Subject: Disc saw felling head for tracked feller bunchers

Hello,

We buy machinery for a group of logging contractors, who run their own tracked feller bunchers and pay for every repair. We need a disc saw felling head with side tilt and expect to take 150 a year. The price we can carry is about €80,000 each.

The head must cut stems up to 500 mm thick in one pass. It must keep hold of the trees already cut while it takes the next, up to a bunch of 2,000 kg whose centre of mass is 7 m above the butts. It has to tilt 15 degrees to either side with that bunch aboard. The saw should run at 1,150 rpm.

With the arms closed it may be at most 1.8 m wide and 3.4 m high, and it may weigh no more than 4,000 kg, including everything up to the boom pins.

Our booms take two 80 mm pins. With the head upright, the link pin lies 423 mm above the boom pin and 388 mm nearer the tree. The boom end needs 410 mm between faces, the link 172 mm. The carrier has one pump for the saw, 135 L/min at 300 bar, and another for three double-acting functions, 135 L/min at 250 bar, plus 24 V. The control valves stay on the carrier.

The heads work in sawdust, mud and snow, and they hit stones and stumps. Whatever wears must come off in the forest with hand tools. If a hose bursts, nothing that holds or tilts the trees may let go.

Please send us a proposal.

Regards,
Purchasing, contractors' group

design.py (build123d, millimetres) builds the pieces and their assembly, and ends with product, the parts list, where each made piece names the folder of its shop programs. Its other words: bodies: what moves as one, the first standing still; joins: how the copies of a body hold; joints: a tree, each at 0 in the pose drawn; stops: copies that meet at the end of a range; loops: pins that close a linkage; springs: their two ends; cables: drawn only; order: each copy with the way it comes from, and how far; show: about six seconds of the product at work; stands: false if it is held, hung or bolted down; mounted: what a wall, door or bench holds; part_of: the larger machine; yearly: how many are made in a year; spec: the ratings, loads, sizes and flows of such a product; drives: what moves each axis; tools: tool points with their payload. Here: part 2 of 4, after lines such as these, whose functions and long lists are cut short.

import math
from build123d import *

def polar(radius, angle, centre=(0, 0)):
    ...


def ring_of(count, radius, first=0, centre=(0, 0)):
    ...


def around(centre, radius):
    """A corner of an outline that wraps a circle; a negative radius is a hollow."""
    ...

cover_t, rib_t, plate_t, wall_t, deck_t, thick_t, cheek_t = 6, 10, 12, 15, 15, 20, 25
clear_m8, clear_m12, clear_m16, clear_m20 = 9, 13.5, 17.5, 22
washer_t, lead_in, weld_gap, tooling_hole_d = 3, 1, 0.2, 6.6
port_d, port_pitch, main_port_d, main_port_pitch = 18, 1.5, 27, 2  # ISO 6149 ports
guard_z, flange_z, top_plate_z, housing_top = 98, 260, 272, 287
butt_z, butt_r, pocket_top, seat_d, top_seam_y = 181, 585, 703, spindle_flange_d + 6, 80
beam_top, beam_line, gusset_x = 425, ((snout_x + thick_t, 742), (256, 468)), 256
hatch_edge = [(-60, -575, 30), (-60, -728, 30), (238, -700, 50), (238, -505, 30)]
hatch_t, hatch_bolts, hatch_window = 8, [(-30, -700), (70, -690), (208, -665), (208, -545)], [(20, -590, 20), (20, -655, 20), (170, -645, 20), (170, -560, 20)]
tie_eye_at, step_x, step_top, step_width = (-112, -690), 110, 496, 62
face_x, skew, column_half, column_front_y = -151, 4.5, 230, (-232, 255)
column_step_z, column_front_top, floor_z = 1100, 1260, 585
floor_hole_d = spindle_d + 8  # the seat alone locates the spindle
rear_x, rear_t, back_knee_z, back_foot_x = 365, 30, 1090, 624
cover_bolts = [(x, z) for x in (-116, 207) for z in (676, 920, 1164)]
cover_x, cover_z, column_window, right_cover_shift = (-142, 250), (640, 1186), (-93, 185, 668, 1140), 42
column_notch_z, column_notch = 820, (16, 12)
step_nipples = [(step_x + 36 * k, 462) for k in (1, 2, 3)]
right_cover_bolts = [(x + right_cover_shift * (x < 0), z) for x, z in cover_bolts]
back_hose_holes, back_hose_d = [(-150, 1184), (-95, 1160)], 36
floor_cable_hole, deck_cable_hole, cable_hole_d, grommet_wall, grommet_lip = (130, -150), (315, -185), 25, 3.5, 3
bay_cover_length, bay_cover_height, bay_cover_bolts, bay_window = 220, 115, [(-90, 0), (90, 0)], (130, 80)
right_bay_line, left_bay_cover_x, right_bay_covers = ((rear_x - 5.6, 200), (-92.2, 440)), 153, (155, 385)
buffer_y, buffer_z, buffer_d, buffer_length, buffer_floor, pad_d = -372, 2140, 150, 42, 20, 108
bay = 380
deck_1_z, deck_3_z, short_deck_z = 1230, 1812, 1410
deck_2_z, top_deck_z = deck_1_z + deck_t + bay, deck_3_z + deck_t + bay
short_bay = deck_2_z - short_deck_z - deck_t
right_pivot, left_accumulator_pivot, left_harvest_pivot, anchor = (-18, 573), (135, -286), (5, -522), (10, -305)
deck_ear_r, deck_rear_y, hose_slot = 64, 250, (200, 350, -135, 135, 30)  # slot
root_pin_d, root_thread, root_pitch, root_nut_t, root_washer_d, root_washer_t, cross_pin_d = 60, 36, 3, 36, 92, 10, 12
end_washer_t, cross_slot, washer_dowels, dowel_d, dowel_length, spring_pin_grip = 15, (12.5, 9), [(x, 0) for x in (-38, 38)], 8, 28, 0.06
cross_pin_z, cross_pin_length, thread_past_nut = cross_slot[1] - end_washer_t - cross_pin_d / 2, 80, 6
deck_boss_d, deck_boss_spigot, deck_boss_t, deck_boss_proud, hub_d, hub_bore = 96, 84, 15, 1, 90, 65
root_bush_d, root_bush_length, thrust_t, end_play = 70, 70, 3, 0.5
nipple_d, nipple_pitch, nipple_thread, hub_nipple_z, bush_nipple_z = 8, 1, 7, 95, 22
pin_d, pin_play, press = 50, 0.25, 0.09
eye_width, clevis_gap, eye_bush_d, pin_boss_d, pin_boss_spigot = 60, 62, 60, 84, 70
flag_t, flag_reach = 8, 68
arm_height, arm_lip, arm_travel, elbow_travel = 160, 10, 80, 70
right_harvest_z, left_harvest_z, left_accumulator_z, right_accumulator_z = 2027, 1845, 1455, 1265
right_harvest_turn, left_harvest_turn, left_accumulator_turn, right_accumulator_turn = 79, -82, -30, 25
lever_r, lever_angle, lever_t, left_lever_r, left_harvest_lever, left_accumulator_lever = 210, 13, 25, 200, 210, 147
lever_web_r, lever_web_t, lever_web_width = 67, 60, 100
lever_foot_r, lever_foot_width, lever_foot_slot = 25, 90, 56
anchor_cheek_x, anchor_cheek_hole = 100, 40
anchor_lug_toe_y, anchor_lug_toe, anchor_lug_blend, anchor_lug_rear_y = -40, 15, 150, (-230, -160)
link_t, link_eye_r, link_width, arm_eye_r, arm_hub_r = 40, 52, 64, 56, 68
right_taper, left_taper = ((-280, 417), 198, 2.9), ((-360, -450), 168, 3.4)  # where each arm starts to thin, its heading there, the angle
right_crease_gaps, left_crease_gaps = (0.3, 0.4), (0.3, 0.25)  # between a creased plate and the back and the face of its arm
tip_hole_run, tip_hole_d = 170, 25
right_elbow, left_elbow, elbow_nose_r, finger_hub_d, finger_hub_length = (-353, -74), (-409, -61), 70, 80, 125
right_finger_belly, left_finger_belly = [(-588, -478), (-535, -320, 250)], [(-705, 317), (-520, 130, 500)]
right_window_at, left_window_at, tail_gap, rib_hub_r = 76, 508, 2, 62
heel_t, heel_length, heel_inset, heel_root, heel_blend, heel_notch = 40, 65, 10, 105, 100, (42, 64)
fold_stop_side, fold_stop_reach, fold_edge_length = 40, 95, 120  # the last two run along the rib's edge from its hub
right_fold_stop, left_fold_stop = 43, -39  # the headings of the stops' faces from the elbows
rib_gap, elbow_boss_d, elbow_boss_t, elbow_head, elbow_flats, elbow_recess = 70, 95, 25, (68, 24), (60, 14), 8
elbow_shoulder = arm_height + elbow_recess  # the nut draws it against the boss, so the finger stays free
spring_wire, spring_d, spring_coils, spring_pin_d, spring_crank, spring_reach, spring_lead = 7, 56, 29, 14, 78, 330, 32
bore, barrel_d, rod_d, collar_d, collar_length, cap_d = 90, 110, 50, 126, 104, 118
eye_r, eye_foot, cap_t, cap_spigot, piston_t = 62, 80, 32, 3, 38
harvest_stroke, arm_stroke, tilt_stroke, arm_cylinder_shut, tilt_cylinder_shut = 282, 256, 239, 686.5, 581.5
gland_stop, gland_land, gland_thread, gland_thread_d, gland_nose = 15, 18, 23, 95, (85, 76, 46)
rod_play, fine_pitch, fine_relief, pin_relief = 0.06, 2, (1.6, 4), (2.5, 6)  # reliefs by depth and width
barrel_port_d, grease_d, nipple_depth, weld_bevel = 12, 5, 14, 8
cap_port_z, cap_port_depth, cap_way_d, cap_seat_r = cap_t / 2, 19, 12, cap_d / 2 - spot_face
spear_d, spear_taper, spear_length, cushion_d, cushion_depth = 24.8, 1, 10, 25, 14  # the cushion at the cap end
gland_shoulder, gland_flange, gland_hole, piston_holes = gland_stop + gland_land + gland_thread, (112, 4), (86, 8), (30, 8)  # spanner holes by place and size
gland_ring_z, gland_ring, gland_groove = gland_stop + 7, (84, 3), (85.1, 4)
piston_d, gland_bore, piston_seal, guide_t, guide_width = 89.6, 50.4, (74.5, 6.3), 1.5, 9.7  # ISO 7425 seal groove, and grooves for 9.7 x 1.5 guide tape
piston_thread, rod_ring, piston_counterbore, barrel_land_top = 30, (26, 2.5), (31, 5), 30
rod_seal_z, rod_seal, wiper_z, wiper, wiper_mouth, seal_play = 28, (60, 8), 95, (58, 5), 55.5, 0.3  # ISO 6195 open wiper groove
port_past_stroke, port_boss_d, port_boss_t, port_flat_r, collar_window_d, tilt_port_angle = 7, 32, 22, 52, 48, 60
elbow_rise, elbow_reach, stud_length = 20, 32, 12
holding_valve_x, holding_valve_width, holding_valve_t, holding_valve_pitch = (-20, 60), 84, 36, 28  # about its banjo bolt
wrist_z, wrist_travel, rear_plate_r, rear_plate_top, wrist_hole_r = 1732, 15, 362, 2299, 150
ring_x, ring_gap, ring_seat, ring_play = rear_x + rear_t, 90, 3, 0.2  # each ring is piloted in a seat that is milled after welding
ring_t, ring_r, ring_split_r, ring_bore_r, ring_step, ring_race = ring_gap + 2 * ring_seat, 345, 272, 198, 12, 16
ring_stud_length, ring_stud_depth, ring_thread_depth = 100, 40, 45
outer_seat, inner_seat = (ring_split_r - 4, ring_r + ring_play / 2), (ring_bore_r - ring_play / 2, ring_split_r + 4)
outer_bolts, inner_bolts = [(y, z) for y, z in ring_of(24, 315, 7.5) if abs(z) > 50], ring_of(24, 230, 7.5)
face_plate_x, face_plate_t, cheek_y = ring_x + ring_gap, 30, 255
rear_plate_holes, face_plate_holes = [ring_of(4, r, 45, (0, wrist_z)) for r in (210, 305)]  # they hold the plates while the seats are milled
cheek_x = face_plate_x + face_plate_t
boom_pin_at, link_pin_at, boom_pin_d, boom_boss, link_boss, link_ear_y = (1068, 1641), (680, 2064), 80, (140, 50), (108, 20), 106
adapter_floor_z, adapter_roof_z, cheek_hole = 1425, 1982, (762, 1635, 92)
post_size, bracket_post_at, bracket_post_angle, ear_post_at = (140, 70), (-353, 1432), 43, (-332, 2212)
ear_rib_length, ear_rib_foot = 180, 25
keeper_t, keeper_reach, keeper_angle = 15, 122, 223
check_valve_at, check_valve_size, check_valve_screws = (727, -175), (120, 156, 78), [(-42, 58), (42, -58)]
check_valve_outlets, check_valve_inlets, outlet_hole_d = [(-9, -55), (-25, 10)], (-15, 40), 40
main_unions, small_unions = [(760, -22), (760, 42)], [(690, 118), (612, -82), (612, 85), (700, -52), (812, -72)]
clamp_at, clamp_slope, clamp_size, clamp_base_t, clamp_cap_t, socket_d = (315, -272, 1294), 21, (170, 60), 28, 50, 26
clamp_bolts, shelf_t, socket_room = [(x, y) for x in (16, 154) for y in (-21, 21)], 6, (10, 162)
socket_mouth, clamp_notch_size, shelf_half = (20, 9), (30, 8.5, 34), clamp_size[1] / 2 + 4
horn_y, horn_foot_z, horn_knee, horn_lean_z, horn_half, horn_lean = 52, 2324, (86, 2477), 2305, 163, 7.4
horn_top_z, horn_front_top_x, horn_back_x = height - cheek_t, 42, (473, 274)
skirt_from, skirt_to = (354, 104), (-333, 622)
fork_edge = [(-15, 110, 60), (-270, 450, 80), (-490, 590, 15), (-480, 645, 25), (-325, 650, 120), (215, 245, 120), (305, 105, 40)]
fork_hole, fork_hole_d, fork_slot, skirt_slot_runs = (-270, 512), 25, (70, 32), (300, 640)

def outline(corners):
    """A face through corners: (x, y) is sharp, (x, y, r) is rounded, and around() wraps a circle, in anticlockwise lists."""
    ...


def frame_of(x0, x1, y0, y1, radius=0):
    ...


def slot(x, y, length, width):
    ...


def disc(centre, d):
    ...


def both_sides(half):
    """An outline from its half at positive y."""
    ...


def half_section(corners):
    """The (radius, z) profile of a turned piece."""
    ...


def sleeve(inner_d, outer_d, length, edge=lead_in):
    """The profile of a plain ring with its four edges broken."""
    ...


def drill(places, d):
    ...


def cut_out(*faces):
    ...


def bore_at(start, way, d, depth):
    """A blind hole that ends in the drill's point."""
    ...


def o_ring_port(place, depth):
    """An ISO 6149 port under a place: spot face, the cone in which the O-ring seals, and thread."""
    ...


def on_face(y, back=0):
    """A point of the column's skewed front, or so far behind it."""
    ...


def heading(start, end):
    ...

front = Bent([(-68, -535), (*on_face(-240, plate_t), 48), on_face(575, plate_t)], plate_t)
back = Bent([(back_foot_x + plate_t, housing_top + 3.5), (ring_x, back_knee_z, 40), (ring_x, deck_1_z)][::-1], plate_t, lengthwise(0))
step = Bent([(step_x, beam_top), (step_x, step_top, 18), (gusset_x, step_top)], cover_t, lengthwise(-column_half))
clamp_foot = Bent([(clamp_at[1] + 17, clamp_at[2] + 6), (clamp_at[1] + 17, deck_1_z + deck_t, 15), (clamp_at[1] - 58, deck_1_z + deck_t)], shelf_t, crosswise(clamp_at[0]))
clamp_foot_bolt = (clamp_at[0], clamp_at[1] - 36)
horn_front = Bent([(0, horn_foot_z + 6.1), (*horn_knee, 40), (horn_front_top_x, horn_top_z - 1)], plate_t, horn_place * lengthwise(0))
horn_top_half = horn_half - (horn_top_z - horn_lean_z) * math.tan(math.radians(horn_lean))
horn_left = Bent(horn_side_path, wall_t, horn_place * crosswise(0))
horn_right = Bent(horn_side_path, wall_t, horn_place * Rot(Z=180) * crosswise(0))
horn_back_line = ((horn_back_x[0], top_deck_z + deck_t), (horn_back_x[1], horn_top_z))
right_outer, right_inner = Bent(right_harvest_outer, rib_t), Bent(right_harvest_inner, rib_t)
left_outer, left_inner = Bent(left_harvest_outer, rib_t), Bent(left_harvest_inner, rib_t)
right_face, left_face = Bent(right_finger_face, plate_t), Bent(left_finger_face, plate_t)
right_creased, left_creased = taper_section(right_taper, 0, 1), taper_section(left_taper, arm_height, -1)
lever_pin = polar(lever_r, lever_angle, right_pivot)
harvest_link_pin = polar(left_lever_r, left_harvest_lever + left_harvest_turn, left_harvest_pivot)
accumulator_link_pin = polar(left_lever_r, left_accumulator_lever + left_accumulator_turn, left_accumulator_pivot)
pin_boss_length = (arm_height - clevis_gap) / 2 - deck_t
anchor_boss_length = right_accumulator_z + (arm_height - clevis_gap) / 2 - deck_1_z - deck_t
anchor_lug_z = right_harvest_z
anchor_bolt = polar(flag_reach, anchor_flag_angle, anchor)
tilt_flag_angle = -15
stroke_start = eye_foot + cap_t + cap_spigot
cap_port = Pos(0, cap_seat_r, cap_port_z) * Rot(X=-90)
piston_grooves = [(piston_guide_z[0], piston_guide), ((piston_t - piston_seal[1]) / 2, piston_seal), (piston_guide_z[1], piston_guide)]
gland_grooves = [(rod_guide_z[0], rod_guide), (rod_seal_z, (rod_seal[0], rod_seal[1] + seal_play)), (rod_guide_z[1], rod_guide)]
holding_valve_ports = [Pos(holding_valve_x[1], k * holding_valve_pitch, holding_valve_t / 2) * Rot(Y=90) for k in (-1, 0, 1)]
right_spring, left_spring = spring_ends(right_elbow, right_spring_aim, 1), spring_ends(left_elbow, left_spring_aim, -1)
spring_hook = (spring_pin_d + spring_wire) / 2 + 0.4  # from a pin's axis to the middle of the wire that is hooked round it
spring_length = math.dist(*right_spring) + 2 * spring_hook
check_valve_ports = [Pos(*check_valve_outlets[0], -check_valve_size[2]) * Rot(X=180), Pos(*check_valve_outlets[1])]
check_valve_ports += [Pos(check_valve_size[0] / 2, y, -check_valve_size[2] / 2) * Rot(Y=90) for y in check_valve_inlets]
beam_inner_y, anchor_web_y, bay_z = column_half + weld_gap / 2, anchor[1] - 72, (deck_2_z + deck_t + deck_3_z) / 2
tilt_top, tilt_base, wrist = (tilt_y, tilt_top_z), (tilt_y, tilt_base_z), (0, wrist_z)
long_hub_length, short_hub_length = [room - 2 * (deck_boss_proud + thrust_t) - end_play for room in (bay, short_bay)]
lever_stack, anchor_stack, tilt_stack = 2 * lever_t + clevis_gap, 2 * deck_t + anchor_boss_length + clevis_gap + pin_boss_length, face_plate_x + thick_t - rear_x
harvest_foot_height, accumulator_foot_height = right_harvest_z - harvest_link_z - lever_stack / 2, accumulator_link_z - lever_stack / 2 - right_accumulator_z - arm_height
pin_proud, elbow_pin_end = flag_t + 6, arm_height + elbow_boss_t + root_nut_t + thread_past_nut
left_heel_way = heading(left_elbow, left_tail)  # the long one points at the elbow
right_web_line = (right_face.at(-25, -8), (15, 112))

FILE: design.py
def make_main_gusset():
    with BuildPart() as piece:
        extrude(outline([(column_half, housing_top), (715, housing_top), (715, 322), (305, 545, 160), (column_half + 22, 628), (column_half, 628)]), deck_t)
    return piece.part


def make_rear_gusset():
    with BuildPart() as piece:
        extrude(outline([(0, housing_top), (228, housing_top), (228, 325, 15), (0, 412)]), plate_t)
    return piece.part


def make_beam_rib():
    with BuildPart() as piece:
        extrude(outline([(0, housing_top), (115, housing_top), (115, 303), (38, 345, 80), (14, beam_top - 42), (0, beam_top - 42)]), rib_t)
    return piece.part


def make_step():
    with BuildPart() as piece:
        add(step.fold(frame_of(0, step.length, 0, step_width)))
    return piece.part


def make_tie_eye():
    with BuildPart() as piece:
        extrude(outline([(-32, 0), (32, 0), around((0, 50), 28)]), deck_t)
        drill([(0, 50)], 25)
    return piece.part


def make_service_hatch():
    with BuildPart() as piece:
        extrude(outline(hatch_edge), hatch_t)
        drill(hatch_bolts, clear_m12)
    return piece.part


# ---------------------------------------------------------------- frame: column and decks


def make_column_front():
    with BuildPart() as piece:
        extrude(frame_of(*column_front_y, pocket_top + 6, column_front_top), plate_t)
        cut_out(slot(column_front_y[0], column_notch_z, 2 * column_notch[0], column_notch[1]))
    return piece.part


def column_back_edge():
    """From the lowest deck down the inside of the back plate to the saw deck."""
    *upper, foot = back.edge(plate_t)
    slope = back.ways[-1].X / back.ways[-1].Y
    return [*upper, (foot[0] + (housing_top - foot[1]) * slope, housing_top)]


def make_left_side():
    x = on_face(thick_t - column_half, plate_t)[0]
    with BuildPart() as piece:
        extrude(outline([(x, housing_top), (x, deck_1_z), *column_back_edge()]), thick_t)
        cut_out(frame_of(*column_window, 30), frame_of(column_window[0], 80, 488, 572, 25))
        drill(cover_bolts, 16)
        drill(step_nipples, nipple_d)
    return piece.part


def make_right_side():
    x, stepped = on_face(column_half, plate_t)[0], on_face(column_half, 2 * plate_t)[0]
    with BuildPart() as piece:
        extrude(outline([(x, housing_top), (x, column_step_z), (stepped, column_step_z), (stepped, deck_1_z), *column_back_edge()]), thick_t)
        cut_out(frame_of(column_window[0] + right_cover_shift, *column_window[1:], 30))
        drill(right_cover_bolts, 16)
    return piece.part


def make_left_cover():
    (x0, x1), (z0, z1) = cover_x, cover_z
    with BuildPart() as piece:
        extrude(outline([(x0, 468, 20), (step_x - 8, 468, 60), (step_x - 8, z0, 50), (x1, z0, 15), (x1, z1, 15), (x0, z1, 15)]), cover_t)
        cut_out(slot(x1 - 26, column_notch_z, 32, 8))
        drill(cover_bolts, clear_m16)
    return piece.part


def make_right_cover():
    with BuildPart() as piece:
        extrude(frame_of(cover_x[0] + right_cover_shift, cover_x[1], *cover_z, 20), cover_t)
        drill(right_cover_bolts, clear_m16)
    return piece.part


def make_column_back():
    blank = frame_of(0, back.length, -column_half - 5, column_half + 5)
    for y, z in back_hose_holes:
        blank -= disc((deck_1_z - z, -y), back_hose_d)
    with BuildPart() as piece:
        add(back.fold(blank))
    return piece.part


def make_motor_floor():
    inside = column_half - thick_t
    rear = back.at(back.run_to(500, floor_z + thick_t + 12), plate_t)[0] - 4
    with BuildPart() as piece:
        extrude(outline([on_face(-inside, plate_t), (rear, -inside), (rear, inside), on_face(inside, plate_t)]), thick_t)
        drill([(0, 0)], floor_hole_d)
        drill([floor_cable_hole], cable_hole_d)
        drill([(330, 0)], 160)
    return piece.part


def make_front_plate():
    """Carries the decks; the arms and links work through its windows."""

    def s(y):
        return front.run_to(*on_face(y, plate_t))

    top, low, wing = top_deck_z + deck_t, deck_1_z, front.run_to(-97, -433)
    right = [(s(-208), column_step_z), (s(261), column_step_z), (s(500), 1200), (s(575), low - 5), (s(575), low + 18), (s(372), low + 18, 30), (s(372), deck_2_z - 3, 30), (s(470), deck_2_z - 3),
             (s(470), deck_3_z + 18), (s(372), deck_3_z + 18, 30), (s(372), top_deck_z - 5, 30), (s(575), top_deck_z - 5), (s(575), top + 7), (s(293), 2280, 40), (s(268), horn_foot_z)]
    left = [(s(-163), horn_foot_z), (s(-188), top + 7, 35), (0, top + 7), (0, 2048), (front.bends[0][0] - 5, anchor_lug_z + 2), (s(-140), anchor_lug_z + 2, 30), (s(-140), deck_3_z + 22, 30), (0, deck_3_z + 22),
            (0, 1794), (wing, 1745, 110), (wing, deck_2_z - 3), (s(-95), deck_2_z - 3, 30), (s(-95), short_deck_z + 18, 30), (wing - 15, short_deck_z + 18), (wing - 15, 1368), (wing + 58, 1366, 15),
            (wing + 58, 1290, 15), (wing - 15, 1268), (wing - 15, low), (s(-208), low)]
    blank = outline(right + left) - disc((52, 2180), 20) - disc((52, 2092), 20)
    with BuildPart() as piece:
        add(front.fold(blank))
    return piece.part


def deck_edge(wing_y, left_corners, rear=rear_x, left_rear=deck_rear_y):
    """Anticlockwise: along the back of the front plate, round the left corners, the rear and the right pivot."""
    along = front.edge(plate_t, front.run_to(-68 - (wing_y + 535) * 0.3, wing_y), front.run_to(*on_face(556, plate_t)))
    return outline([*along[::-1], *left_corners, (rear, -left_rear), (rear, deck_rear_y), (rear_x - 70, deck_rear_y, 20), around(right_pivot, deck_ear_r)])


def make_lowest_deck():
    with BuildPart() as piece:
        extrude(deck_edge(-440, [(60, -400, 100), (350, -335, 20)], ring_x), deck_t)
        cut_out(frame_of(*hose_slot))
        drill([right_pivot], deck_boss_spigot + weld_gap)
        drill([anchor], pin_boss_spigot + weld_gap)
        drill([anchor_bolt], 16)
        drill([clamp_foot_bolt], clear_m12)
        drill([deck_cable_hole], cable_hole_d)
        drill([left_accumulator_pivot], root_pin_d + 6)  # lets the short root pin through
    return piece.part


def make_second_deck():
    with BuildPart() as piece:
        extrude(deck_edge(-428, [(150, -385, 100), (290, -262, 40)]), deck_t)
        cut_out(frame_of(*hose_slot))
        drill([right_pivot, left_accumulator_pivot], deck_boss_spigot + weld_gap)
    return piece.part


def make_third_deck():
    with BuildPart() as piece:
        extrude(deck_edge(-528, [around(left_harvest_pivot, deck_ear_r - 3)]), deck_t)
        cut_out(frame_of(*hose_slot))
        drill([right_pivot, left_harvest_pivot], deck_boss_spigot + weld_gap)
    return piece.part


def make_top_deck():
    with BuildPart() as piece:
        extrude(deck_edge(-528, [around(left_harvest_pivot, deck_ear_r - 3)], left_rear=360), deck_t)
        drill([right_pivot, left_harvest_pivot], deck_boss_spigot + weld_gap)
        drill([anchor], pin_boss_spigot + weld_gap)
        drill([anchor_bolt], 16)
        drill([(60, 35), (240, 20)], 130)
    return piece.part


def make_short_deck():
    along = front.edge(plate_t, front.run_to(-95, -445), front.run_to(*on_face(-160, plate_t)))
    with BuildPart() as piece:
        extrude(outline([*along[::-1], (170, -385, 100), (300, -215, 40), (rear_x, -205), (rear_x, -160)]), deck_t)
        drill([left_accumulator_pivot], deck_boss_spigot + weld_gap)
        drill([anchor], pin_boss_spigot + weld_gap)
    return piece.part


def make_anchor_lug():
    """Spans from the front plate to the rear plate and hands its half of the cylinder's thrust to both; its toe runs on past the front plate's window."""
    along = front.edge(plate_t, front.run_to(-110, -395), front.run_to(*on_face(anchor_lug_toe_y, plate_t)))
    (toe_x, toe_y), (outer_y, inner_y) = along[-1], anchor_lug_rear_y
    corners = [(anchor_cheek_x + thick_t, along[0][1]), (rear_x, outer_y), (rear_x, inner_y), (anchor[0], inner_y, anchor_lug_blend), (toe_x + anchor_lug_toe, toe_y)]
    with BuildPart() as piece:
        extrude(outline([*along[::-1], *corners]), deck_t)
        drill([anchor], pin_boss_spigot + weld_gap)
    return piece.part


def make_anchor_web():
    with BuildPart() as piece:
        extrude(frame_of(-85, anchor_cheek_x, anchor_lug_z + deck_t, top_deck_z), plate_t)
    return piece.part


def make_anchor_cheek():
    """Ties the lug to the top deck; a grease gun reaches through its hole."""
    with BuildPart() as piece:
        extrude(frame_of(anchor_web_y - plate_t, anchor[1] + arm_eye_r - 6, anchor_lug_z + deck_t, top_deck_z), thick_t)
        drill([(anchor[1] - 18, right_harvest_z + arm_height / 2)], anchor_cheek_hole)
    return piece.part


def bay_wall(start, end, covers):
    with BuildPart() as piece:
        extrude(frame_of(start, end, deck_2_z + deck_t, deck_3_z), plate_t)
        for x in covers:
            cut_out(slot(x, bay_z, *bay_window))
            drill([(x + dx, bay_z) for dx, _ in bay_cover_bolts], 12)
    return piece.part


def make_left_bay_wall():
    return bay_wall(on_face(plate_t - column_half, 2 * plate_t)[0], rear_x, [left_bay_cover_x])


def make_right_bay_wall():
    return bay_wall(0, math.dist(*right_bay_line), right_bay_covers)


def make_bay_cover():
    x, y = bay_cover_length / 2 + 5, bay_cover_height / 2
    with BuildPart() as piece:
        extrude(outline([(x, 0, 16), (x - 48, y, 16), (48 - x, y, 16), (-x, 0, 16), (48 - x, -y, 16), (x - 48, -y, 16)]), cover_t)
        drill(bay_cover_bolts, clear_m12)
    return piece.part


def make_right_post():
    with BuildPart() as piece:
        extrude(outline([(230, 0), (rear_x, 0), (rear_x, bay), (230, bay), (270, bay - 50, 40), (270, 50, 40)]), wall_t)
    return piece.part


def make_left_post():
    foot = short_deck_z + deck_t
    with BuildPart() as piece:
        extrude(outline([(246, foot), (292, foot), (292, 1540, 40), (rear_x - 8, deck_2_z - 10), (rear_x - 8, deck_2_z), (246, deck_2_z)]), plate_t)
    return piece.part


def boss_section(bore_d, outer_d, length, spigot, spigot_length):
    """Its shoulder lies at z = 0, and its spigot goes down through a plate. It is line-bored and faced in the finished weldment."""
    a, b, c = bore_d / 2, outer_d / 2, spigot / 2
    return half_section([(a + 1, -spigot_length), (c - 1, -spigot_length), (c, 1 - spigot_length), (c, 0), (b, 0), (b, length - 1), (b - 1, length), (a + 1, length), (a, length - 1), (a, 1 - spigot_length)])


def boss(*sizes):
    with BuildPart() as piece:
        revolve(boss_section(*sizes), Axis.Z)
    return piece.part


def make_deck_boss():
    """Its spigot stands proud of the deck, as the thrust washer's machined seat."""
    with BuildPart() as piece:
        revolve(boss_section(root_pin_d, deck_boss_d, deck_boss_t, deck_boss_spigot, deck_t + deck_boss_proud), Axis.Z)
        for x, y in washer_dowels:
            bore_at((x, y, deck_boss_t), (0, 0, -1), dowel_d, dowel_length - end_washer_t + 1)
    return piece.part


def make_pin_boss():
    return boss(pin_d, pin_boss_d, pin_boss_length, pin_boss_spigot, deck_t)


def make_anchor_boss():
    return boss(pin_d, pin_boss_d, anchor_boss_length, pin_boss_spigot, deck_t)


def make_buffer_cup():
    with BuildPart() as piece:
        revolve(half_section([(6, 0), (buffer_d / 2, 0), (buffer_d / 2, buffer_length / 3), (buffer_d / 2 - 9, buffer_length), (pad_d / 2 + 1, buffer_length), (pad_d / 2 + 1, buffer_floor), (6, buffer_floor)]), Axis.Z)
    return piece.part


def make_buffer():
    with BuildPart() as piece:
        revolve(half_section([(0, -16), (6, -16), (6, 0), (pad_d / 2, 0), (pad_d / 2, 26, 5), (0, 26)]), Axis.Z)
    return piece.part


def make_clamp_foot():
    blank = frame_of(0, clamp_foot.length, -shelf_half, shelf_half) - disc((clamp_foot.run_to(clamp_foot_bolt[1], deck_1_z + deck_t), 0), clear_m12)
    with BuildPart() as piece:
        add(clamp_foot.fold(blank))
    return piece.part


def make_clamp_shelf():
    with BuildPart() as piece:
        extrude(frame_of(-9.4, 32, -shelf_half, shelf_half), shelf_t)
        drill(clamp_bolts[:2], clear_m8)
    return piece.part


def socket_pocket():
    return frame_of(socket_room[0] - 0.2, socket_room[1] + 0.2, -socket_d / 2 - 0.2, socket_d / 2 + 0.2, 3.5)


def clamp_notch(x, y):
    """The room for a bolt's head at a corner of the cap."""
    length, reach = clamp_size[0], clamp_notch_size[0]
    return frame_of(*((-20, reach) if x < reach else (length - reach, length + 20)), *sorted((math.copysign(clamp_notch_size[1], y), math.copysign(clamp_size[1], y))), 7)


def clamp_half(t, notched):
    """One half of a split block, with its joint face at z = 0."""
    length, width = clamp_size
    with BuildPart() as piece:
        extrude(frame_of(0, length, -width / 2, width / 2), t)
        extrude(socket_pocket(), socket_d / 2 - 1, mode=Mode.SUBTRACT)
        extrude(frame_of(0, length, -socket_mouth[0] / 2, socket_mouth[0] / 2), socket_mouth[1], mode=Mode.SUBTRACT)
        drill(clamp_bolts, clear_m8)
        for x, y in clamp_bolts if notched else []:
            extrude(Plane.XY.offset(t) * clamp_notch(x, y), -clamp_notch_size[2], mode=Mode.SUBTRACT)
    return piece.part


def make_clamp_base():
    return clamp_half(clamp_base_t, False)


def make_clamp_cap():
    return clamp_half(clamp_cap_t, True)


# ---------------------------------------------------------------- frame: horn


def make_horn_front():
    def s(z):
        return horn_front.run_to(horn_knee[0] - (z - horn_knee[1]) * 0.077, z)

    knee = horn_front.bends[0]
    blank = outline(both_sides([(0, 215), (knee[0], 160), (knee[1], 157), (s(2860), 145, 110), (s(2955), 294), (horn_front.length, 297)]))
    for side in (1, -1):
        blank -= slot(62, side * 152, 36, 12)
        blank -= slot(s(2648), side * 132, 36, 12)
    with BuildPart() as piece:
        add(horn_front.fold(blank))
    return piece.part


def horn_side(section, way):
    def flat(x, z, *radius):
        return (section.run_to(-horn_half + max(z - horn_lean_z, 0) * math.tan(math.radians(horn_lean)), z), way * x, *radius)

    foot, knee, top = horn_front.edge(plate_t + 0.2)
    (foot_x, foot_z), (top_x, _) = horn_back_line
    with BuildPart() as piece:
        add(section.fold(outline([flat(plate_t, foot_z), flat(plate_t, foot[1] + 1), flat(*knee), (section.length, way * top[0]), (section.length, way * (top_x - 0.5)), flat(foot_x - 0.5, foot_z)])))
    return piece.part


def make_horn_left_side():
    return horn_side(horn_left, 1)


def make_horn_right_side():
    return horn_side(horn_right, -1)


def make_horn_back():
    length = math.dist(*horn_back_line)
    with BuildPart() as piece:
        extrude(outline(both_sides([(0, horn_half), (horn_lean_z - top_deck_z - deck_t, horn_half), (length - wall_t / 4 - 0.1, horn_top_half)])), wall_t)
    return piece.part


def make_skirt():
    length = math.dist(skirt_from, skirt_to)
    with BuildPart() as piece:
        extrude(outline([(0, 2764), (25, 2758), (210, 2848, 400), (length, 3012, 10), (length, horn_top_z), (190, horn_top_z)]), plate_t)
    return piece.part


def make_fork():
    """Plug-welded through its slots to the horn's sides and to the skirts."""
    way = heading(skirt_from, skirt_to)
    inward = polar(fork_slot[1] / 4, way + 90, skirt_from)
    slots = [(*polar(run, way, inward), way) for run in skirt_slot_runs] + [((horn_front_top_x + horn_back_x[1]) / 2, horn_top_half - wall_t / 2, 0)]
    with BuildPart() as piece:
        extrude(outline(both_sides(fork_edge)), cheek_t)
        drill(both_sides([fork_hole]), fork_hole_d)
        cut_out(*[Pos(x, side * y) * Rot(Z=side * angle) * slot(0, 0, *fork_slot) for x, y, angle in slots for side in (1, -1)])
    return piece.part


def make_lifting_eye():
    with BuildPart() as piece:
        extrude(outline([(-95, 0), (65, 0), around((10, 58), 52)]), thick_t)
        drill([(10, 58)], 50)
    return piece.part


# ---------------------------------------------------------------- wrist and adapter


def ring_recess(radii, z):
    inner, outer = radii
    extrude(Pos(0, 0, z) * (disc(wrist, 2 * outer) - disc(wrist, 2 * inner)), ring_seat, mode=Mode.SUBTRACT)


def make_rear_plate():
    foot, half = deck_1_z + deck_t, deck_rear_y
    edge = [(-half, foot), (half, foot), around((half + 120, 1420), -120), around(wrist, rear_plate_r), around((half + 120, 2044), -120), (half, rear_plate_top, 30),
            around(tilt_top, eye_r + 3), around((-579, 1940), -250), around(wrist, rear_plate_r), around((-half - 120, 1420), -120)]
    with BuildPart() as piece:
        extrude(outline(edge), rear_t)
        drill([wrist], 2 * wrist_hole_r)
        ring_recess(outer_seat, rear_t - ring_seat)
        drill([(y, wrist_z + z) for y, z in outer_bolts], clear_m20)
        drill([tilt_top], pin_d)
        drill(rear_plate_holes, tooling_hole_d)
    return piece.part


def make_ear_boss():
    with BuildPart() as piece:
        revolve(sleeve(pin_d, 2 * eye_r - 4, ring_gap - clevis_gap), Axis.Z)
    return piece.part


def make_rear_ear():
    with BuildPart() as piece:
        extrude(outline([(-385, 2135, 40), (-285, 2115, 10), (-285, rear_plate_top - 4, 10), around(tilt_top, eye_r)]), thick_t)
        drill([tilt_top], pin_d)
        drill([polar(flag_reach, tilt_flag_angle, tilt_top)], 16)
    return piece.part


def clevis_post(length):
    """A block that ties the two sides of a clevis together, with an 8 mm fillet all round at each end; half of the tilt cylinder's thrust twists it with 9 kN m."""
    with BuildPart() as piece:
        Box(*post_size, length, align=(Align.CENTER, Align.CENTER, Align.MIN))
    return piece.part


def make_ear_post():
    return clevis_post(ring_gap)


def make_ear_rib():
    """Carries the ear's bending from its post down to the slewing ring's bolts."""
    top, rear = ear_post_at[1] - post_size[0] / 2, face_plate_x - 8
    with BuildPart() as piece:
        extrude(outline([(ring_x, top), (ring_x, top - ear_rib_length), (ring_x + ear_rib_foot, top - ear_rib_length), (rear, top - 40), (rear, top)]), cheek_t)
    return piece.part


def raceway(r):
    """The corners, from the front to the back, where the slewing ring's crossed rollers run."""
    return [(r, ring_t / 2 - ring_race), (r + ring_race, ring_t / 2), (r, ring_t / 2 + ring_race)]


def make_outer_ring():
    t = ring_t - ring_step
    with BuildPart() as piece:
        revolve(half_section([(ring_split_r + 0.05, 0), (ring_r, 0), (ring_r, t - 2), (ring_r - 2, t), (ring_split_r + 0.05, t), *raceway(ring_split_r + 0.05)[::-1]]), Axis.Z)
        for x, y in outer_bolts:
            bore_at((x, y, 0), (0, 0, 1), 20, ring_thread_depth)
    return piece.part


def make_inner_ring():
    with BuildPart() as piece:
        revolve(half_section([(ring_bore_r, ring_step), (ring_split_r, ring_step), *raceway(ring_split_r), (ring_split_r, ring_t), (ring_bore_r, ring_t)]), Axis.Z)
        for x, y in inner_bolts:
            bore_at((x, y, ring_t), (0, 0, -1), 20, ring_thread_depth)
    return piece.part


def make_face_plate():
    half, shoulder = cheek_y + cheek_t + thick_t, adapter_roof_z + deck_t + 8
    edge = [(-160, 1394, 40), (230, 1394, 40), (half, 1420, 30), (half, shoulder, 20), (150, 2120, 30), (-150, 2120, 30), (-half, shoulder, 20), (-half, 1570, 50), around(tilt_base, eye_r), (-345, 1300, 12), (-258, 1300, 12)]
    with BuildPart() as piece:
        extrude(outline(edge), face_plate_t)
        drill([wrist], 2 * wrist_hole_r + 40)
        ring_recess(inner_seat, 0)
        drill([(y, wrist_z + z) for y, z in inner_bolts], clear_m20)
        drill([tilt_base], pin_d)
        drill([polar(flag_reach, tilt_flag_angle, tilt_base)], 16)
        drill(face_plate_holes, tooling_hole_d)
    return piece.part


def make_tilt_bracket():
    with BuildPart() as piece:
        extrude(outline([(-396, 1327, 10), (-276, 1440), (-265, 1474), (-312, 1533), around(tilt_base, eye_r)]), thick_t)
        drill([tilt_base], pin_d)
    return piece.part


def make_bracket_post():
    return clevis_post(clevis_gap)


def make_cheek():
    roof = adapter_roof_z + deck_t
    edge = [(cheek_x, adapter_floor_z - 8), (790, adapter_floor_z - 8, 200), (890, 1452, 150), around(boom_pin_at, 82), (862, 1826, 150), (745, 1930, 150), (600, roof + 4, 20), (cheek_x, roof + 4)]
    with BuildPart() as piece:
        extrude(outline(edge), cheek_t)
        drill([cheek_hole[:2]], 2 * cheek_hole[2])
        drill([boom_pin_at], 110 + weld_gap)
        drill([polar(keeper_reach, keeper_angle, boom_pin_at)], 20)
    return piece.part


def make_adapter_floor():
    with BuildPart() as piece:
        extrude(frame_of(cheek_x, 845, -cheek_y, cheek_y), deck_t)
        drill(main_unions, main_port_d)
        drill(small_unions, port_d)
        drill([(check_valve_at[0] + x, check_valve_at[1] + y) for x, y in check_valve_screws], clear_m12)
        drill([Vector(check_valve_at) + Vector(check_valve_outlets[1])], outlet_hole_d)
    return piece.part


def make_adapter_roof():
    with BuildPart() as piece:
        extrude(outline(both_sides([(cheek_x, cheek_y), (600, cheek_y), (750, 150, 30)])), deck_t)
    return piece.part


def make_link_ear():
    foot = adapter_roof_z + deck_t
    with BuildPart() as piece:
        extrude(outline([(cheek_x, foot), (link_pin_at[0] + 60, foot), around(link_pin_at, 60), (cheek_x, 2110)]), thick_t)
        drill([link_pin_at], boom_pin_d)
        drill([polar(keeper_reach, 180, link_pin_at)], 20)
    return piece.part


def make_boom_boss():
    return boss(boom_pin_d, *boom_boss, 110, cheek_t)


def make_link_boss():
    with BuildPart() as piece:
        revolve(sleeve(boom_pin_d, *link_boss), Axis.Z)
    return piece.part


def plain_pin(d, length, edge=2):
    r = (d - pin_play) / 2
    with BuildPart() as piece:
        revolve(half_section([(0, 0), (r - edge, 0), (r, edge), (r, length - 2 * edge), (r - edge, length), (0, length)]), Axis.Z)
    return piece.part


def make_boom_pin():
    return plain_pin(boom_pin_d, 2 * (cheek_y + cheek_t) + keeper_t + 12, 4)


def make_link_pin():
    return plain_pin(boom_pin_d, 2 * (link_ear_y + thick_t) + keeper_t + 28)


def teardrop(pin, eye, reach, tail, bolt, t):
    with BuildPart() as piece:
        extrude(outline([around((0, 0), eye), around((reach, 0), tail)]), t)
        drill([(0, 0)], pin)
        drill([(reach, 0)], bolt)
    return piece.part


def make_keeper():
    return teardrop(boom_pin_d, 64, keeper_reach, 38, clear_m20, keeper_t)


def make_check_valve():
    """Make-up check valves and a cross-port relief for the accumulator cylinder, whose arms the stems push back: two inlets from the carrier, an outlet to each side of the piston. It hangs from z = 0."""
    length, width, depth = check_valve_size
    with BuildPart() as piece:
        extrude(frame_of(-length / 2, length / 2, -width / 2, width / 2, 3), -depth)
        for x, y in check_valve_screws:
            bore_at((x, y, 0), (0, 0, -1), 12, 24)
        for port in check_valve_ports:
            bore_at(port.position, Plane(port).z_dir * -1, port_d, 18)
        extrude(Plane((10, -width / 2, -34), z_dir=(0, -1, 0)) * hexagon(27), 12)
    return piece.part

# ---------------------------------------------------------------- arms


def hub(length, far_nipple=False):
    """One nipple fills the room between the bushes; a long hub has another for its far bush."""
    a, b, c = root_bush_d / 2, hub_d / 2, hub_bore / 2
    with BuildPart() as piece:
        revolve(half_section([(a + 1, 0), (b - 1, 0), (b, 1), (b, length - 1), (b - 1, length), (a + 1, length), (a, length - 1), (a, length - root_bush_length), (c, length - root_bush_length),
                              (c, root_bush_length), (a, root_bush_length), (a, 1)]), Axis.Z)
        bore_at((0, b, hub_nipple_z), (0, -1, 0), nipple_d, 16)
        if far_nipple:
            bore_at((-b, 0, length - bush_nipple_z), (1, 0, 0), nipple_d, 16)
    return piece.part


def make_long_hub():
    return hub(long_hub_length, True)


def make_short_hub():
    return hub(short_hub_length)


def make_root_bush():
    with BuildPart() as piece:
        revolve(sleeve(root_pin_d, root_bush_d + press, root_bush_length), Axis.Z)
        bore_at((-root_bush_d / 2 - 1, 0, root_bush_length - bush_nipple_z), (1, 0, 0), grease_d, 8)
    return piece.part


def make_eye_bush():
    with BuildPart() as piece:
        revolve(sleeve(pin_d, eye_bush_d + press, eye_width), Axis.Z)
        bore_at((-eye_bush_d / 2 - 1, 0, eye_width / 2), (1, 0, 0), grease_d, 8)
    return piece.part


def make_thrust_washer():
    with BuildPart() as piece:
        extrude(disc((0, 0), hub_d - 2), thrust_t)
        drill([(0, 0)], root_pin_d + 1)
    return piece.part


def root_stack(room):
    """From the end washer to the pin's shoulder."""
    return room + 2 * (deck_t + deck_boss_t) + end_play


def root_pin_end(room):
    return root_stack(room) + root_washer_t + root_nut_t + thread_past_nut


def nut_end(shoulder, end):
    """The corners of a pin's relief and thread."""
    thread, (depth, width) = root_thread / 2, pin_relief
    return [(thread - depth, shoulder), (thread - depth, shoulder + width), (thread, shoulder + width), (thread, end - depth), (thread - depth, end), (0, end)]


def root_pin(room):
    """Kept by a cross pin at one end, which also stops it turning, and a nut at the other. The nut tightens on the pin's shoulder, so it can't draw the decks onto the hub."""
    r, shoulder = (root_pin_d - pin_play) / 2, root_stack(room)
    with BuildPart() as piece:
        revolve(half_section([(0, -34), (r - 3, -34), (r, -29), (r, shoulder - 1), (r - 1, shoulder), *nut_end(shoulder, root_pin_end(room))]), Axis.Z)
        with Locations((0, 0, cross_pin_z)):
            Cylinder(cross_pin_d / 2, 2 * root_pin_d, rotation=(90, 0, 0), mode=Mode.SUBTRACT)
    return piece.part


def make_long_root_pin():
    return root_pin(bay)


def make_short_root_pin():
    return root_pin(short_bay)


def make_nut_washer():
    with BuildPart() as piece:
        extrude(disc((0, 0), root_washer_d), root_washer_t)
        drill([(0, 0)], root_thread + 1)
    return piece.part


def make_end_washer():
    """Dowelled to the deck's boss; the cross pin lies in its slot, so the arm turns on its greased bushes and the pin stands still in the frame."""
    width, depth = cross_slot
    with BuildPart() as piece:
        revolve(sleeve(root_pin_d + 0.5, root_washer_d, end_washer_t), Axis.Z)
        drill(washer_dowels, dowel_d)
        with Locations((0, 0, end_washer_t)):
            Box(width, 2 * root_washer_d, 2 * depth, mode=Mode.SUBTRACT)
    return piece.part


def make_lever_pin():
    return plain_pin(pin_d, lever_stack + pin_proud)


def make_arm_pin():
    return plain_pin(pin_d, arm_height + pin_proud)


def make_anchor_pin():
    return plain_pin(pin_d, anchor_stack + pin_proud)


def make_tilt_pin():
    return plain_pin(pin_d, tilt_stack + pin_proud)


def make_flag():
    return teardrop(pin_d, 38, flag_reach, 21, clear_m16, flag_t)


def make_lever():
    with BuildPart() as piece:
        extrude(outline([around((0, 0), arm_hub_r), around((lever_r, 0), arm_eye_r)]), lever_t)
        drill([(0, 0)], hub_d + weld_gap)
        drill([(lever_r, 0)], pin_d)
        drill([(lever_r - flag_reach, 0)], 16)
    return piece.part


def make_lever_web():
    """Stands across the levers, as far out as the link allows, and shares their torque with the hub's tube; its fillets of 10 return round the corners."""
    with BuildPart() as piece:
        extrude(frame_of(-lever_web_width / 2, lever_web_width / 2, 0, clevis_gap), lever_web_t)
    return piece.part


def lever_foot(foot_height):
    """A horseshoe from the hub out round the pins, with fillets of 10 outside: it closes a box with hub, arm plate and lever, and carries the force from cylinder to link."""
    outer, inner = [outline([(lever_foot_r, half), (lever_foot_r, -half), around((lever_r, 0), half)]) for half in (lever_foot_width / 2, lever_foot_slot / 2)]
    with BuildPart() as piece:
        extrude(outer, foot_height)
        cut_out(inner, disc((0, 0), hub_d + weld_gap))
    return piece.part


def make_harvest_lever_foot():
    return lever_foot(harvest_foot_height)


def make_accumulator_lever_foot():
    return lever_foot(accumulator_foot_height)


def grease_way(mouth, way, wall):
    """A nipple's thread, and the hole that goes on from it to a bush."""
    bore_at(mouth, way, nipple_d, nipple_depth)
    bore_at(mouth, way, grease_d, wall + 5)


def link(length):
    neck, half = link_eye_r + 38, link_width / 2
    with BuildPart() as piece:
        extrude(outline([around((0, 0), link_eye_r), (neck, -half, 60), (length - neck, -half, 60), around((length, 0), link_eye_r), (length - neck, half, 60), (neck, half, 60)]), link_t)
        drill([(0, 0), (length, 0)], eye_bush_d)
        drill([(neck + 20, 0), (length - neck - 20, 0)], tooling_hole_d)
        for x, way in ((-link_eye_r, 1), (length + link_eye_r, -1)):
            grease_way((x, 0, link_t / 2), (way, 0, 0), link_eye_r - eye_bush_d / 2)
    return piece.part


def make_harvest_link():
    return link(math.dist(harvest_link_pin, lever_pin))


def make_accumulator_link():
    return link(math.dist(accumulator_link_pin, lever_pin))


def arm_plate_blank(corners, lever, angle):
    """An arm plate's outline with its holes for the hub, the pin boss and the flag's bolt."""
    blank = outline(corners) - disc((0, 0), hub_d + weld_gap) - disc(polar(lever, angle), pin_boss_spigot + weld_gap)
    return (blank - disc(polar(lever - flag_reach, angle), 16)).faces()[0]


def tip_hole(back_point, face_point):
    return disc([(a + b) / 2 for a, b in zip(back_point, face_point)], tip_hole_d)


def right_harvest_blank(back_gap=0, face_gap=0):
    angle = lever_angle - right_harvest_turn
    outer, inner = right_outer.edge(rib_t + back_gap, 40), right_inner.edge(rib_t + face_gap, 0, right_inner.length - 35)
    blank = arm_plate_blank([*outer[::-1], *inner[::-1], around(polar(lever_r, angle), arm_eye_r)], lever_r, angle)
    return (blank - tip_hole(right_outer.at(tip_hole_run), right_inner.at(right_inner.length - tip_hole_run))).faces()[0]


def left_harvest_blank(back_gap=0, face_gap=0):
    outer, inner = left_outer.edge(rib_t + back_gap, 0, left_outer.length - 50), left_inner.edge(rib_t + face_gap, 45)
    corners = [around((0, 0), arm_hub_r), around(polar(left_lever_r, left_harvest_lever), arm_eye_r), (-270, -262, 60), *inner[::-1], *outer[::-1]]
    blank = arm_plate_blank(corners, left_lever_r, left_harvest_lever)
    return (blank - tip_hole(left_outer.at(left_outer.length - tip_hole_run), left_inner.at(tip_hole_run))).faces()[0]


def creased_plate(section, taper, blank):
    start, way, _ = taper
    reverse, level = section.ways[0].X < 0, section.path[1][1]
    crease = section.run_to(-100, level) + (-100 if reverse else 100)
    flat = Pos(crease, 0) * Rot(Y=180 * reverse) * Rot(X=180) * Rot(Z=-way) * Pos(-start[0], -start[1]) * blank
    with BuildPart() as piece:
        add(section.fold(flat))
    return piece.part


def make_right_arm_top():
    with BuildPart() as piece:
        extrude(right_harvest_blank(), deck_t)
    return piece.part


def make_right_arm_bottom():
    return creased_plate(right_creased, right_taper, right_harvest_blank(*right_crease_gaps))


def make_left_arm_bottom():
    with BuildPart() as piece:
        extrude(left_harvest_blank(), deck_t)
    return piece.part


def make_left_arm_top():
    return creased_plate(left_creased, left_taper, left_harvest_blank(*left_crease_gaps))


def arm_strip(section, taper, on_top):
    """A rolled side of a harvesting arm: one edge is level, and the other follows the creased plate."""
    start, way, angle = taper

    def past(run):
        return (Vector(*section.at(run)) - Vector(*start)).dot(Vector(*polar(1, way)))

    crease = min(range(round(section.length)), key=lambda run: abs(past(run)))
    runs = sorted({0, crease, section.length, *[run for bend in section.bends for run in bend[:2] if past(run) > 20]})
    thinned = [(run, max(past(run), 0) * math.tan(math.radians(angle)) * (past(run) > 2)) for run in runs]
    top = arm_height + arm_lip
    edge = [(run, top - less if on_top else less) for run, less in thinned]
    level = 0 if on_top else top
    with BuildPart() as piece:
        add(section.fold(outline([*edge, (section.length, level), (0, level)])))
    return piece.part


def make_right_arm_back():
    return arm_strip(right_outer, right_taper, False)


def make_right_arm_face():
    return arm_strip(right_inner, right_taper, False)


def make_left_arm_back():
    return arm_strip(left_outer, left_taper, True)


def make_left_arm_face():
    return arm_strip(left_inner, left_taper, True)


def inner_arm_plate(corners, elbow, spring, lever, angle):
    with BuildPart() as piece:
        extrude(arm_plate_blank(corners, lever, angle), deck_t)
        drill([elbow], pin_d)
        drill([spring[1]], spring_pin_d)
    return piece.part


def make_right_inner_plate():
    angle = lever_angle - right_accumulator_turn
    corners = [around(right_elbow, elbow_nose_r), (-200, -128, 200), (20, -100, 200), around(polar(lever_r, angle), arm_eye_r), (20, 135, 100), right_face.at(-25, -tail_gap), right_face.at(45, -tail_gap)]
    return inner_arm_plate(corners, right_elbow, right_spring, lever_r, angle)


def make_left_inner_plate():
    under_tail = [left_face.at(left_face.length + run, -tail_gap) for run in (-45, 20)]
    corners = [around(left_elbow, elbow_nose_r), (-330, -222, 120), *under_tail, around((0, 0), arm_hub_r), (-62, 90, 30), around(polar(left_lever_r, left_accumulator_lever), arm_eye_r + 6), (-255, 15, 50), (-325, -20, 50)]
    return inner_arm_plate(corners, left_elbow, left_spring, left_lever_r, left_accumulator_lever)


def make_heel_bar():
    """Both ribs of a finger butt on it end-on, and so carry the clamping load; the spring passes through its notch."""
    (depth, width), middle, top = heel_notch, arm_height / 2, arm_height - deck_t
    notch = [(0, middle + width / 2), (depth, middle + width / 2, 20), (depth, middle - width / 2, 20), (0, middle - width / 2)]
    with BuildPart() as piece:
        extrude(outline([(0, deck_t), (heel_length, deck_t), (heel_length, top), (0, top), *notch]), heel_t)
    return piece.part


def make_fold_stop():
    """It spans the arm from plate to plate; both ribs of the finger meet it at the end of the fold."""
    with BuildPart() as piece:
        Box(fold_stop_side, fold_stop_side, arm_height - 2 * deck_t, align=(Align.MIN, Align.CENTER, Align.MIN))
    return piece.part


def make_arm_web():
    length = math.dist(*right_web_line)
    with BuildPart() as piece:
        extrude(frame_of(0, length, deck_t, arm_height - deck_t), rib_t)
        cut_out(slot(length - 80, arm_height / 2, 75, 48))
    return piece.part


def finger_face(section, tip, narrows_from, window_at):
    """The strip that wraps the finger; the ribs back it to the end of its tail."""
    taper, tail, middle = 12, section.length - tip, arm_height / 2
    blank = outline([(tip, taper, 22), (narrows_from, 0), (tail, 0, 10), (tail, arm_height, 10), (narrows_from, arm_height), (tip, arm_height - taper, 22)])
    with BuildPart() as piece:
        add(section.fold(blank - disc((abs(tip - 24), middle), 14) - slot(window_at, middle, 44, 36)))
    return piece.part


def make_right_finger_face():
    return finger_face(right_face, right_face.length, right_face.bends[1][1], right_window_at)


def make_left_finger_face():
    return finger_face(left_face, 0, 300, left_window_at)


def finger_rib(back, belly, elbow, stop_angle, side, spring, *heel_corner):
    """From the tail along the face strip, and back along the belly. Clamping stretches that edge, so it runs past the hub and into the heel without a notch."""
    edge_angle = stop_angle - side * elbow_travel
    fold_edge = (*polar(fold_edge_length, edge_angle - side * 90, polar(rib_hub_r, edge_angle, elbow)), 10)
    with BuildPart() as piece:
        extrude(outline([*back, *belly, fold_edge, around(elbow, side * rib_hub_r), *heel_corner]), plate_t)
        drill([elbow], finger_hub_d + weld_gap)
        drill([spring[0]], spring_pin_d + weld_gap)
    return piece.part


def make_right_finger_rib():
    back = right_face.edge(0, 0, right_face.length - 25)
    return finger_rib(back, right_finger_belly, right_elbow, right_fold_stop, 1, right_spring)


def make_left_finger_rib():
    back = left_face.edge(0, 44)[::-1]
    return finger_rib(back, left_finger_belly, left_elbow, left_fold_stop, -1, left_spring, (*polar(heel_root, left_heel_way, left_elbow), heel_blend))


def make_finger_hub():
    with BuildPart() as piece:
        revolve(sleeve(eye_bush_d, finger_hub_d, finger_hub_length), Axis.Z)
        bore_at((finger_hub_d / 2, 0, finger_hub_length / 2), (-1, 0, 0), nipple_d, nipple_depth)
    return piece.part


def make_elbow_boss():
    with BuildPart() as piece:
        revolve(half_section([(pin_d / 2 + 0.5, 0), (elbow_boss_d / 2, 0), (elbow_boss_d / 2, elbow_boss_t - 2), (elbow_boss_d / 2 - 2, elbow_boss_t), (root_thread / 2 + 0.5, elbow_boss_t), (root_thread / 2 + 0.5, elbow_recess), (pin_d / 2 + 0.5, elbow_recess)]), Axis.Z)
    return piece.part


def make_elbow_pin():
    r, shoulder, (head_d, head_t), (across, depth) = (pin_d - pin_play) / 2, elbow_shoulder, elbow_head, elbow_flats
    with BuildPart() as piece:
        revolve(half_section([(0, -head_t), (head_d / 2 - 2, -head_t), (head_d / 2, 2 - head_t), (head_d / 2, 0), (r, 0), (r, shoulder - 3), (r - 1.5, shoulder), *nut_end(shoulder, elbow_pin_end)]), Axis.Z)
        with Locations(*[(0, side * (across + head_d) / 2, -head_t) for side in (1, -1)]):
            Box(head_d, head_d, 2 * depth, mode=Mode.SUBTRACT)  # flats for a spanner
    return piece.part


def make_long_spring_pin():
    with BuildPart() as piece:
        extrude(disc((0, 0), spring_pin_d), arm_height)
    return piece.part


def make_short_spring_pin():
    with BuildPart() as piece:
        extrude(disc((0, 0), spring_pin_d), rib_gap + 2 * plate_t)
    return piece.part


def make_finger_spring():
    with BuildPart() as piece:
        extrude(disc((0, 0), spring_d), spring_length)
        drill([(0, 0)], spring_d - 2 * spring_wire)
        with Locations((0, 0, spring_hook), (0, 0, spring_length - spring_hook)):
            Cylinder(spring_pin_d / 2, spring_d, rotation=(90, 0, 0), mode=Mode.SUBTRACT)  # the eyes of the hooks
    return piece.part


# ---------------------------------------------------------------- cylinders


def eye(foot_half, blend):
    with BuildPart() as piece:
        extrude(outline([around((0, 0), eye_r), *[(foot_half, eye_foot - 14, 15)] * blend, (foot_half, eye_foot), (-foot_half, eye_foot), *[(-foot_half, eye_foot - 14, 15)] * blend]), eye_width)
        drill([(0, 0)], eye_bush_d)
        grease_way((-eye_r, 0, eye_width / 2), (1, 0, 0), eye_r - eye_bush_d / 2)
    return piece.part


def make_base_eye():
    return eye(42, False)


def make_rod_eye():
    return eye(32, True)


def make_cylinder_cap():
    """Its spigot backs the root of the barrel's weld. The rod's spear closes its bore, and so cushions the end of the stroke."""
    r, spigot, top = cap_d / 2, bore / 2 - 0.1, cap_t + cap_spigot
    with BuildPart() as piece:
        revolve(half_section([(0, 0), (r - 1, 0), (r, 1), (r, cap_t - 1), (r - 1, cap_t), (spigot, cap_t), (spigot, top), (0, top)]), Axis.Z)
        bore_at((0, 0, top), (0, 0, -1), cushion_d, cushion_depth)
        o_ring_port(cap_port, cap_port_depth)
        bore_at(cap_port.position, (0, -1, 0), cap_way_d, cap_seat_r)
    return piece.part


def barrel_head(stroke):
    """Where the piston ends its stroke."""
    return cap_spigot + stroke + piston_t


def barrel(stroke):
    """Honed tube, bevelled for a full-penetration weld to the cap. The gland seals in its bore and screws into its mouth; the rod side's port opens beside the gland's stop."""
    a, b, thread, head = bore / 2, barrel_d / 2, gland_thread_d / 2, barrel_head(stroke)
    land, mouth = head + barrel_land_top, head + gland_shoulder
    with BuildPart() as piece:
        revolve(half_section([(a, 0), (b - weld_bevel, 0), (b, weld_bevel), (b, mouth - 1), (b - 1, mouth), (thread, mouth), (thread, land), (a + 1, land), (a, land - 3)]), Axis.Z)
        extrude(Plane((0, port_flat_r, head + port_past_stroke), z_dir=(0, 1, 0)) * disc((0, 0), port_boss_d + 2), b, mode=Mode.SUBTRACT)
        bore_at((0, b, head + port_past_stroke), (0, -1, 0), barrel_port_d, 15)
    return piece.part


def make_harvest_barrel():
    return barrel(harvest_stroke)


def make_arm_barrel():
    return barrel(arm_stroke)


def make_tilt_barrel():
    return barrel(tilt_stroke)


def make_barrel_collar():
    """A dry band that stiffens the barrel's threaded mouth; the port boss is welded through its window. z = 0 is where the piston ends its stroke."""
    with BuildPart() as piece:
        revolve(Pos(0, 0, gland_shoulder - collar_length) * sleeve(barrel_d + weld_gap, collar_d, collar_length), Axis.Z)
        extrude(Plane((0, 0, port_past_stroke), z_dir=(0, 1, 0)) * disc((0, 0), collar_window_d), collar_d, mode=Mode.SUBTRACT)
    return piece.part


def make_port_boss():
    r = port_boss_d / 2
    with BuildPart() as piece:
        revolve(half_section([(0, 0), (r - 3, 0), (r, 3), (r, port_boss_t - 1), (r - 1, port_boss_t), (0, port_boss_t)]), Axis.Z)
        o_ring_port(Pos(0, 0, port_boss_t), port_boss_t)
    return piece.part


def groove_corners(r, middle, size):
    """An O-ring's groove, by its floor's diameter and its width."""
    d, width = size
    return [(r, middle - width / 2), (d / 2, middle - width / 2), (d / 2, middle + width / 2), (r, middle + width / 2)]


def relief_corners(r, shoulder):
    depth, width = fine_relief
    return [(r, shoulder - width), (r - depth, shoulder - width), (r - depth, shoulder)]


def make_gland():
    """The rod runs on two guide rings and never touches the iron; the wiper's lip stands out of its open groove."""
    a, land, thread, (nose, tip, length) = gland_bore / 2, bore / 2 - 0.03, gland_thread_d / 2, gland_nose
    thread_z, flange_top, end, wiper_top = gland_stop + gland_land, gland_shoulder + gland_flange[1], gland_shoulder + length, wiper_z + wiper[1]
    mouth = [(wiper_mouth / 2, end), (wiper_mouth / 2, wiper_top), (wiper[0] / 2, wiper_top), (wiper[0] / 2, wiper_z), (a, wiper_z)]
    grooves = [c for z, size in gland_grooves for c in groove_corners(a, z + size[1] / 2, size)]
    with BuildPart() as piece:
        revolve(half_section([(a + 1, 0), (35, 0), (35, gland_stop), (land - 0.8, gland_stop), (land, gland_stop + 1.5), *groove_corners(land, gland_ring_z, gland_groove),
                              (land, thread_z), (thread - 1.5, thread_z), (thread, thread_z + 1.5), *relief_corners(thread, gland_shoulder), (gland_flange[0] / 2, gland_shoulder), (gland_flange[0] / 2, flange_top),
                              (nose / 2, flange_top), (tip / 2, end), *mouth, *grooves[::-1], (a, 1)]), Axis.Z)
        bore_at((0, nose / 2, gland_hole[0]), (0, -1, 0), gland_hole[1], gland_hole[1])
    return piece.part


def make_piston():
    """Its seal lies between two guide rings. An O-ring in its counterbore keeps the oil from creeping along the rod's thread."""
    r, thread, (recess, depth) = piston_d / 2, piston_thread / 2, piston_counterbore
    grooves = [c for z, size in piston_grooves for c in groove_corners(r, z + size[1] / 2, size)]
    with BuildPart() as piece:
        revolve(half_section([(thread, 0), (r - 0.5, 0), (r, 1), *grooves, (r, piston_t - 1), (r - 0.5, piston_t),
                              (recess / 2 + 0.5, piston_t), (recess / 2, piston_t - 0.5), (recess / 2, piston_t - depth), (thread, piston_t - depth)]), Axis.Z)
        for side in (1, -1):
            bore_at((0, side * piston_holes[0], 0), (0, 0, 1), piston_holes[1], piston_holes[1])
    return piece.part


def rod_length(shut):
    return shut - stroke_start - piston_t - eye_foot


def rod(shut):
    """z = 0 is the shoulder that the piston is screwed against; the cushion's tapered spear stands out beyond the piston."""
    r, thread, end, spear, tip = (rod_d - rod_play) / 2, piston_thread / 2, 2 - piston_t, spear_d / 2, -piston_t - spear_length
    with BuildPart() as piece:
        revolve(half_section([(0, tip), (spear - spear_taper, tip), (spear, -piston_t - 2), (spear, end), (thread - 2, end), (thread, end + 2), *relief_corners(thread, 0), (r - 1.5, 0), (r, 4),
                              (r, rod_length(shut) - 5), (r - 5, rod_length(shut)), (0, rod_length(shut))]), Axis.Z)
    return piece.part


def make_arm_rod():
    return rod(arm_cylinder_shut)


def make_tilt_rod():
    return rod(tilt_cylinder_shut)


def make_rod_seal():
    r, (outer_d, width) = rod_d / 2, rod_seal
    with BuildPart() as piece:
        revolve(half_section([(r - 0.6, 0), (r + 1.5, 0), ((rod_d + outer_d) / 4, width / 2), (outer_d / 2 - 1.2, 0), (outer_d / 2, 0), (outer_d / 2, width), (r, width)]), Axis.Z)
    return piece.part


def make_wiper():
    r, (outer_d, width), neck = rod_d / 2, wiper, wiper_mouth / 2 - 0.2
    with BuildPart() as piece:
        revolve(half_section([(r + 1, 0), (outer_d / 2, 0), (outer_d / 2, width), (neck, width), (neck, width + 2), (r + 0.6, width + 4), (r - 0.6, width + 4), (r + 1, width - 1)]), Axis.Z)
    return piece.part


def make_piston_seal():
    (floor_d, width), lip = piston_seal, bore / 2 + 0.8
    with BuildPart() as piece:
        revolve(half_section([(floor_d / 2, 0.6), (piston_d / 2, 0.2), (lip, 2), (lip, width - 2), (piston_d / 2, width - 0.2), (floor_d / 2, width - 0.6)]), Axis.Z)
    return piece.part


def make_guide_ring(inner_d):
    """A length of tape that is curled into its groove."""
    with BuildPart() as piece:
        revolve(Pos(0, 0, 0.1) * sleeve(inner_d, inner_d + 2 * guide_t, guide_width - 0.2, 0.3), Axis.Z, 356)
    return piece.part


def make_holding_valve():
    """Dual counterbalance valve, bolted on the rod side's port: it shuts in the oil on both sides of the piston, meters an overrunning load and relieves at 330 bar."""
    (x0, x1), half = holding_valve_x, holding_valve_width / 2
    with BuildPart() as piece:
        extrude(frame_of(x0, x1, -half, half, 3), holding_valve_t)
        drill([(0, 0)], port_d + 0.2)
        for port in holding_valve_ports:
            bore_at(port.position, (-1, 0, 0), port_d, 15)
        for side in (1, -1):
            extrude(Plane((x0, side * holding_valve_pitch, holding_valve_t / 2), z_dir=(-1, 0, 0)) * hexagon(22), 14)
    return piece.part


def make_banjo_bolt():
    with BuildPart() as piece:
        port_stud(stud_length)
        extrude(disc((0, 0), port_d), holding_valve_t)
        add(Pos(0, 0, holding_valve_t) * hex_head(24, 9))
        bore_at((0, 0, -stud_length), (0, 0, 1), 11, stud_length + holding_valve_t / 2 + 4)
        with Locations((0, 0, holding_valve_t / 2)):
            Cylinder(4, 2 * port_d, rotation=(0, 90, 0), mode=Mode.SUBTRACT)
    return piece.part


# ---------------------------------------------------------------- standard parts


def hexagon(across_flats):
    return outline(ring_of(6, across_flats / math.sqrt(3)))
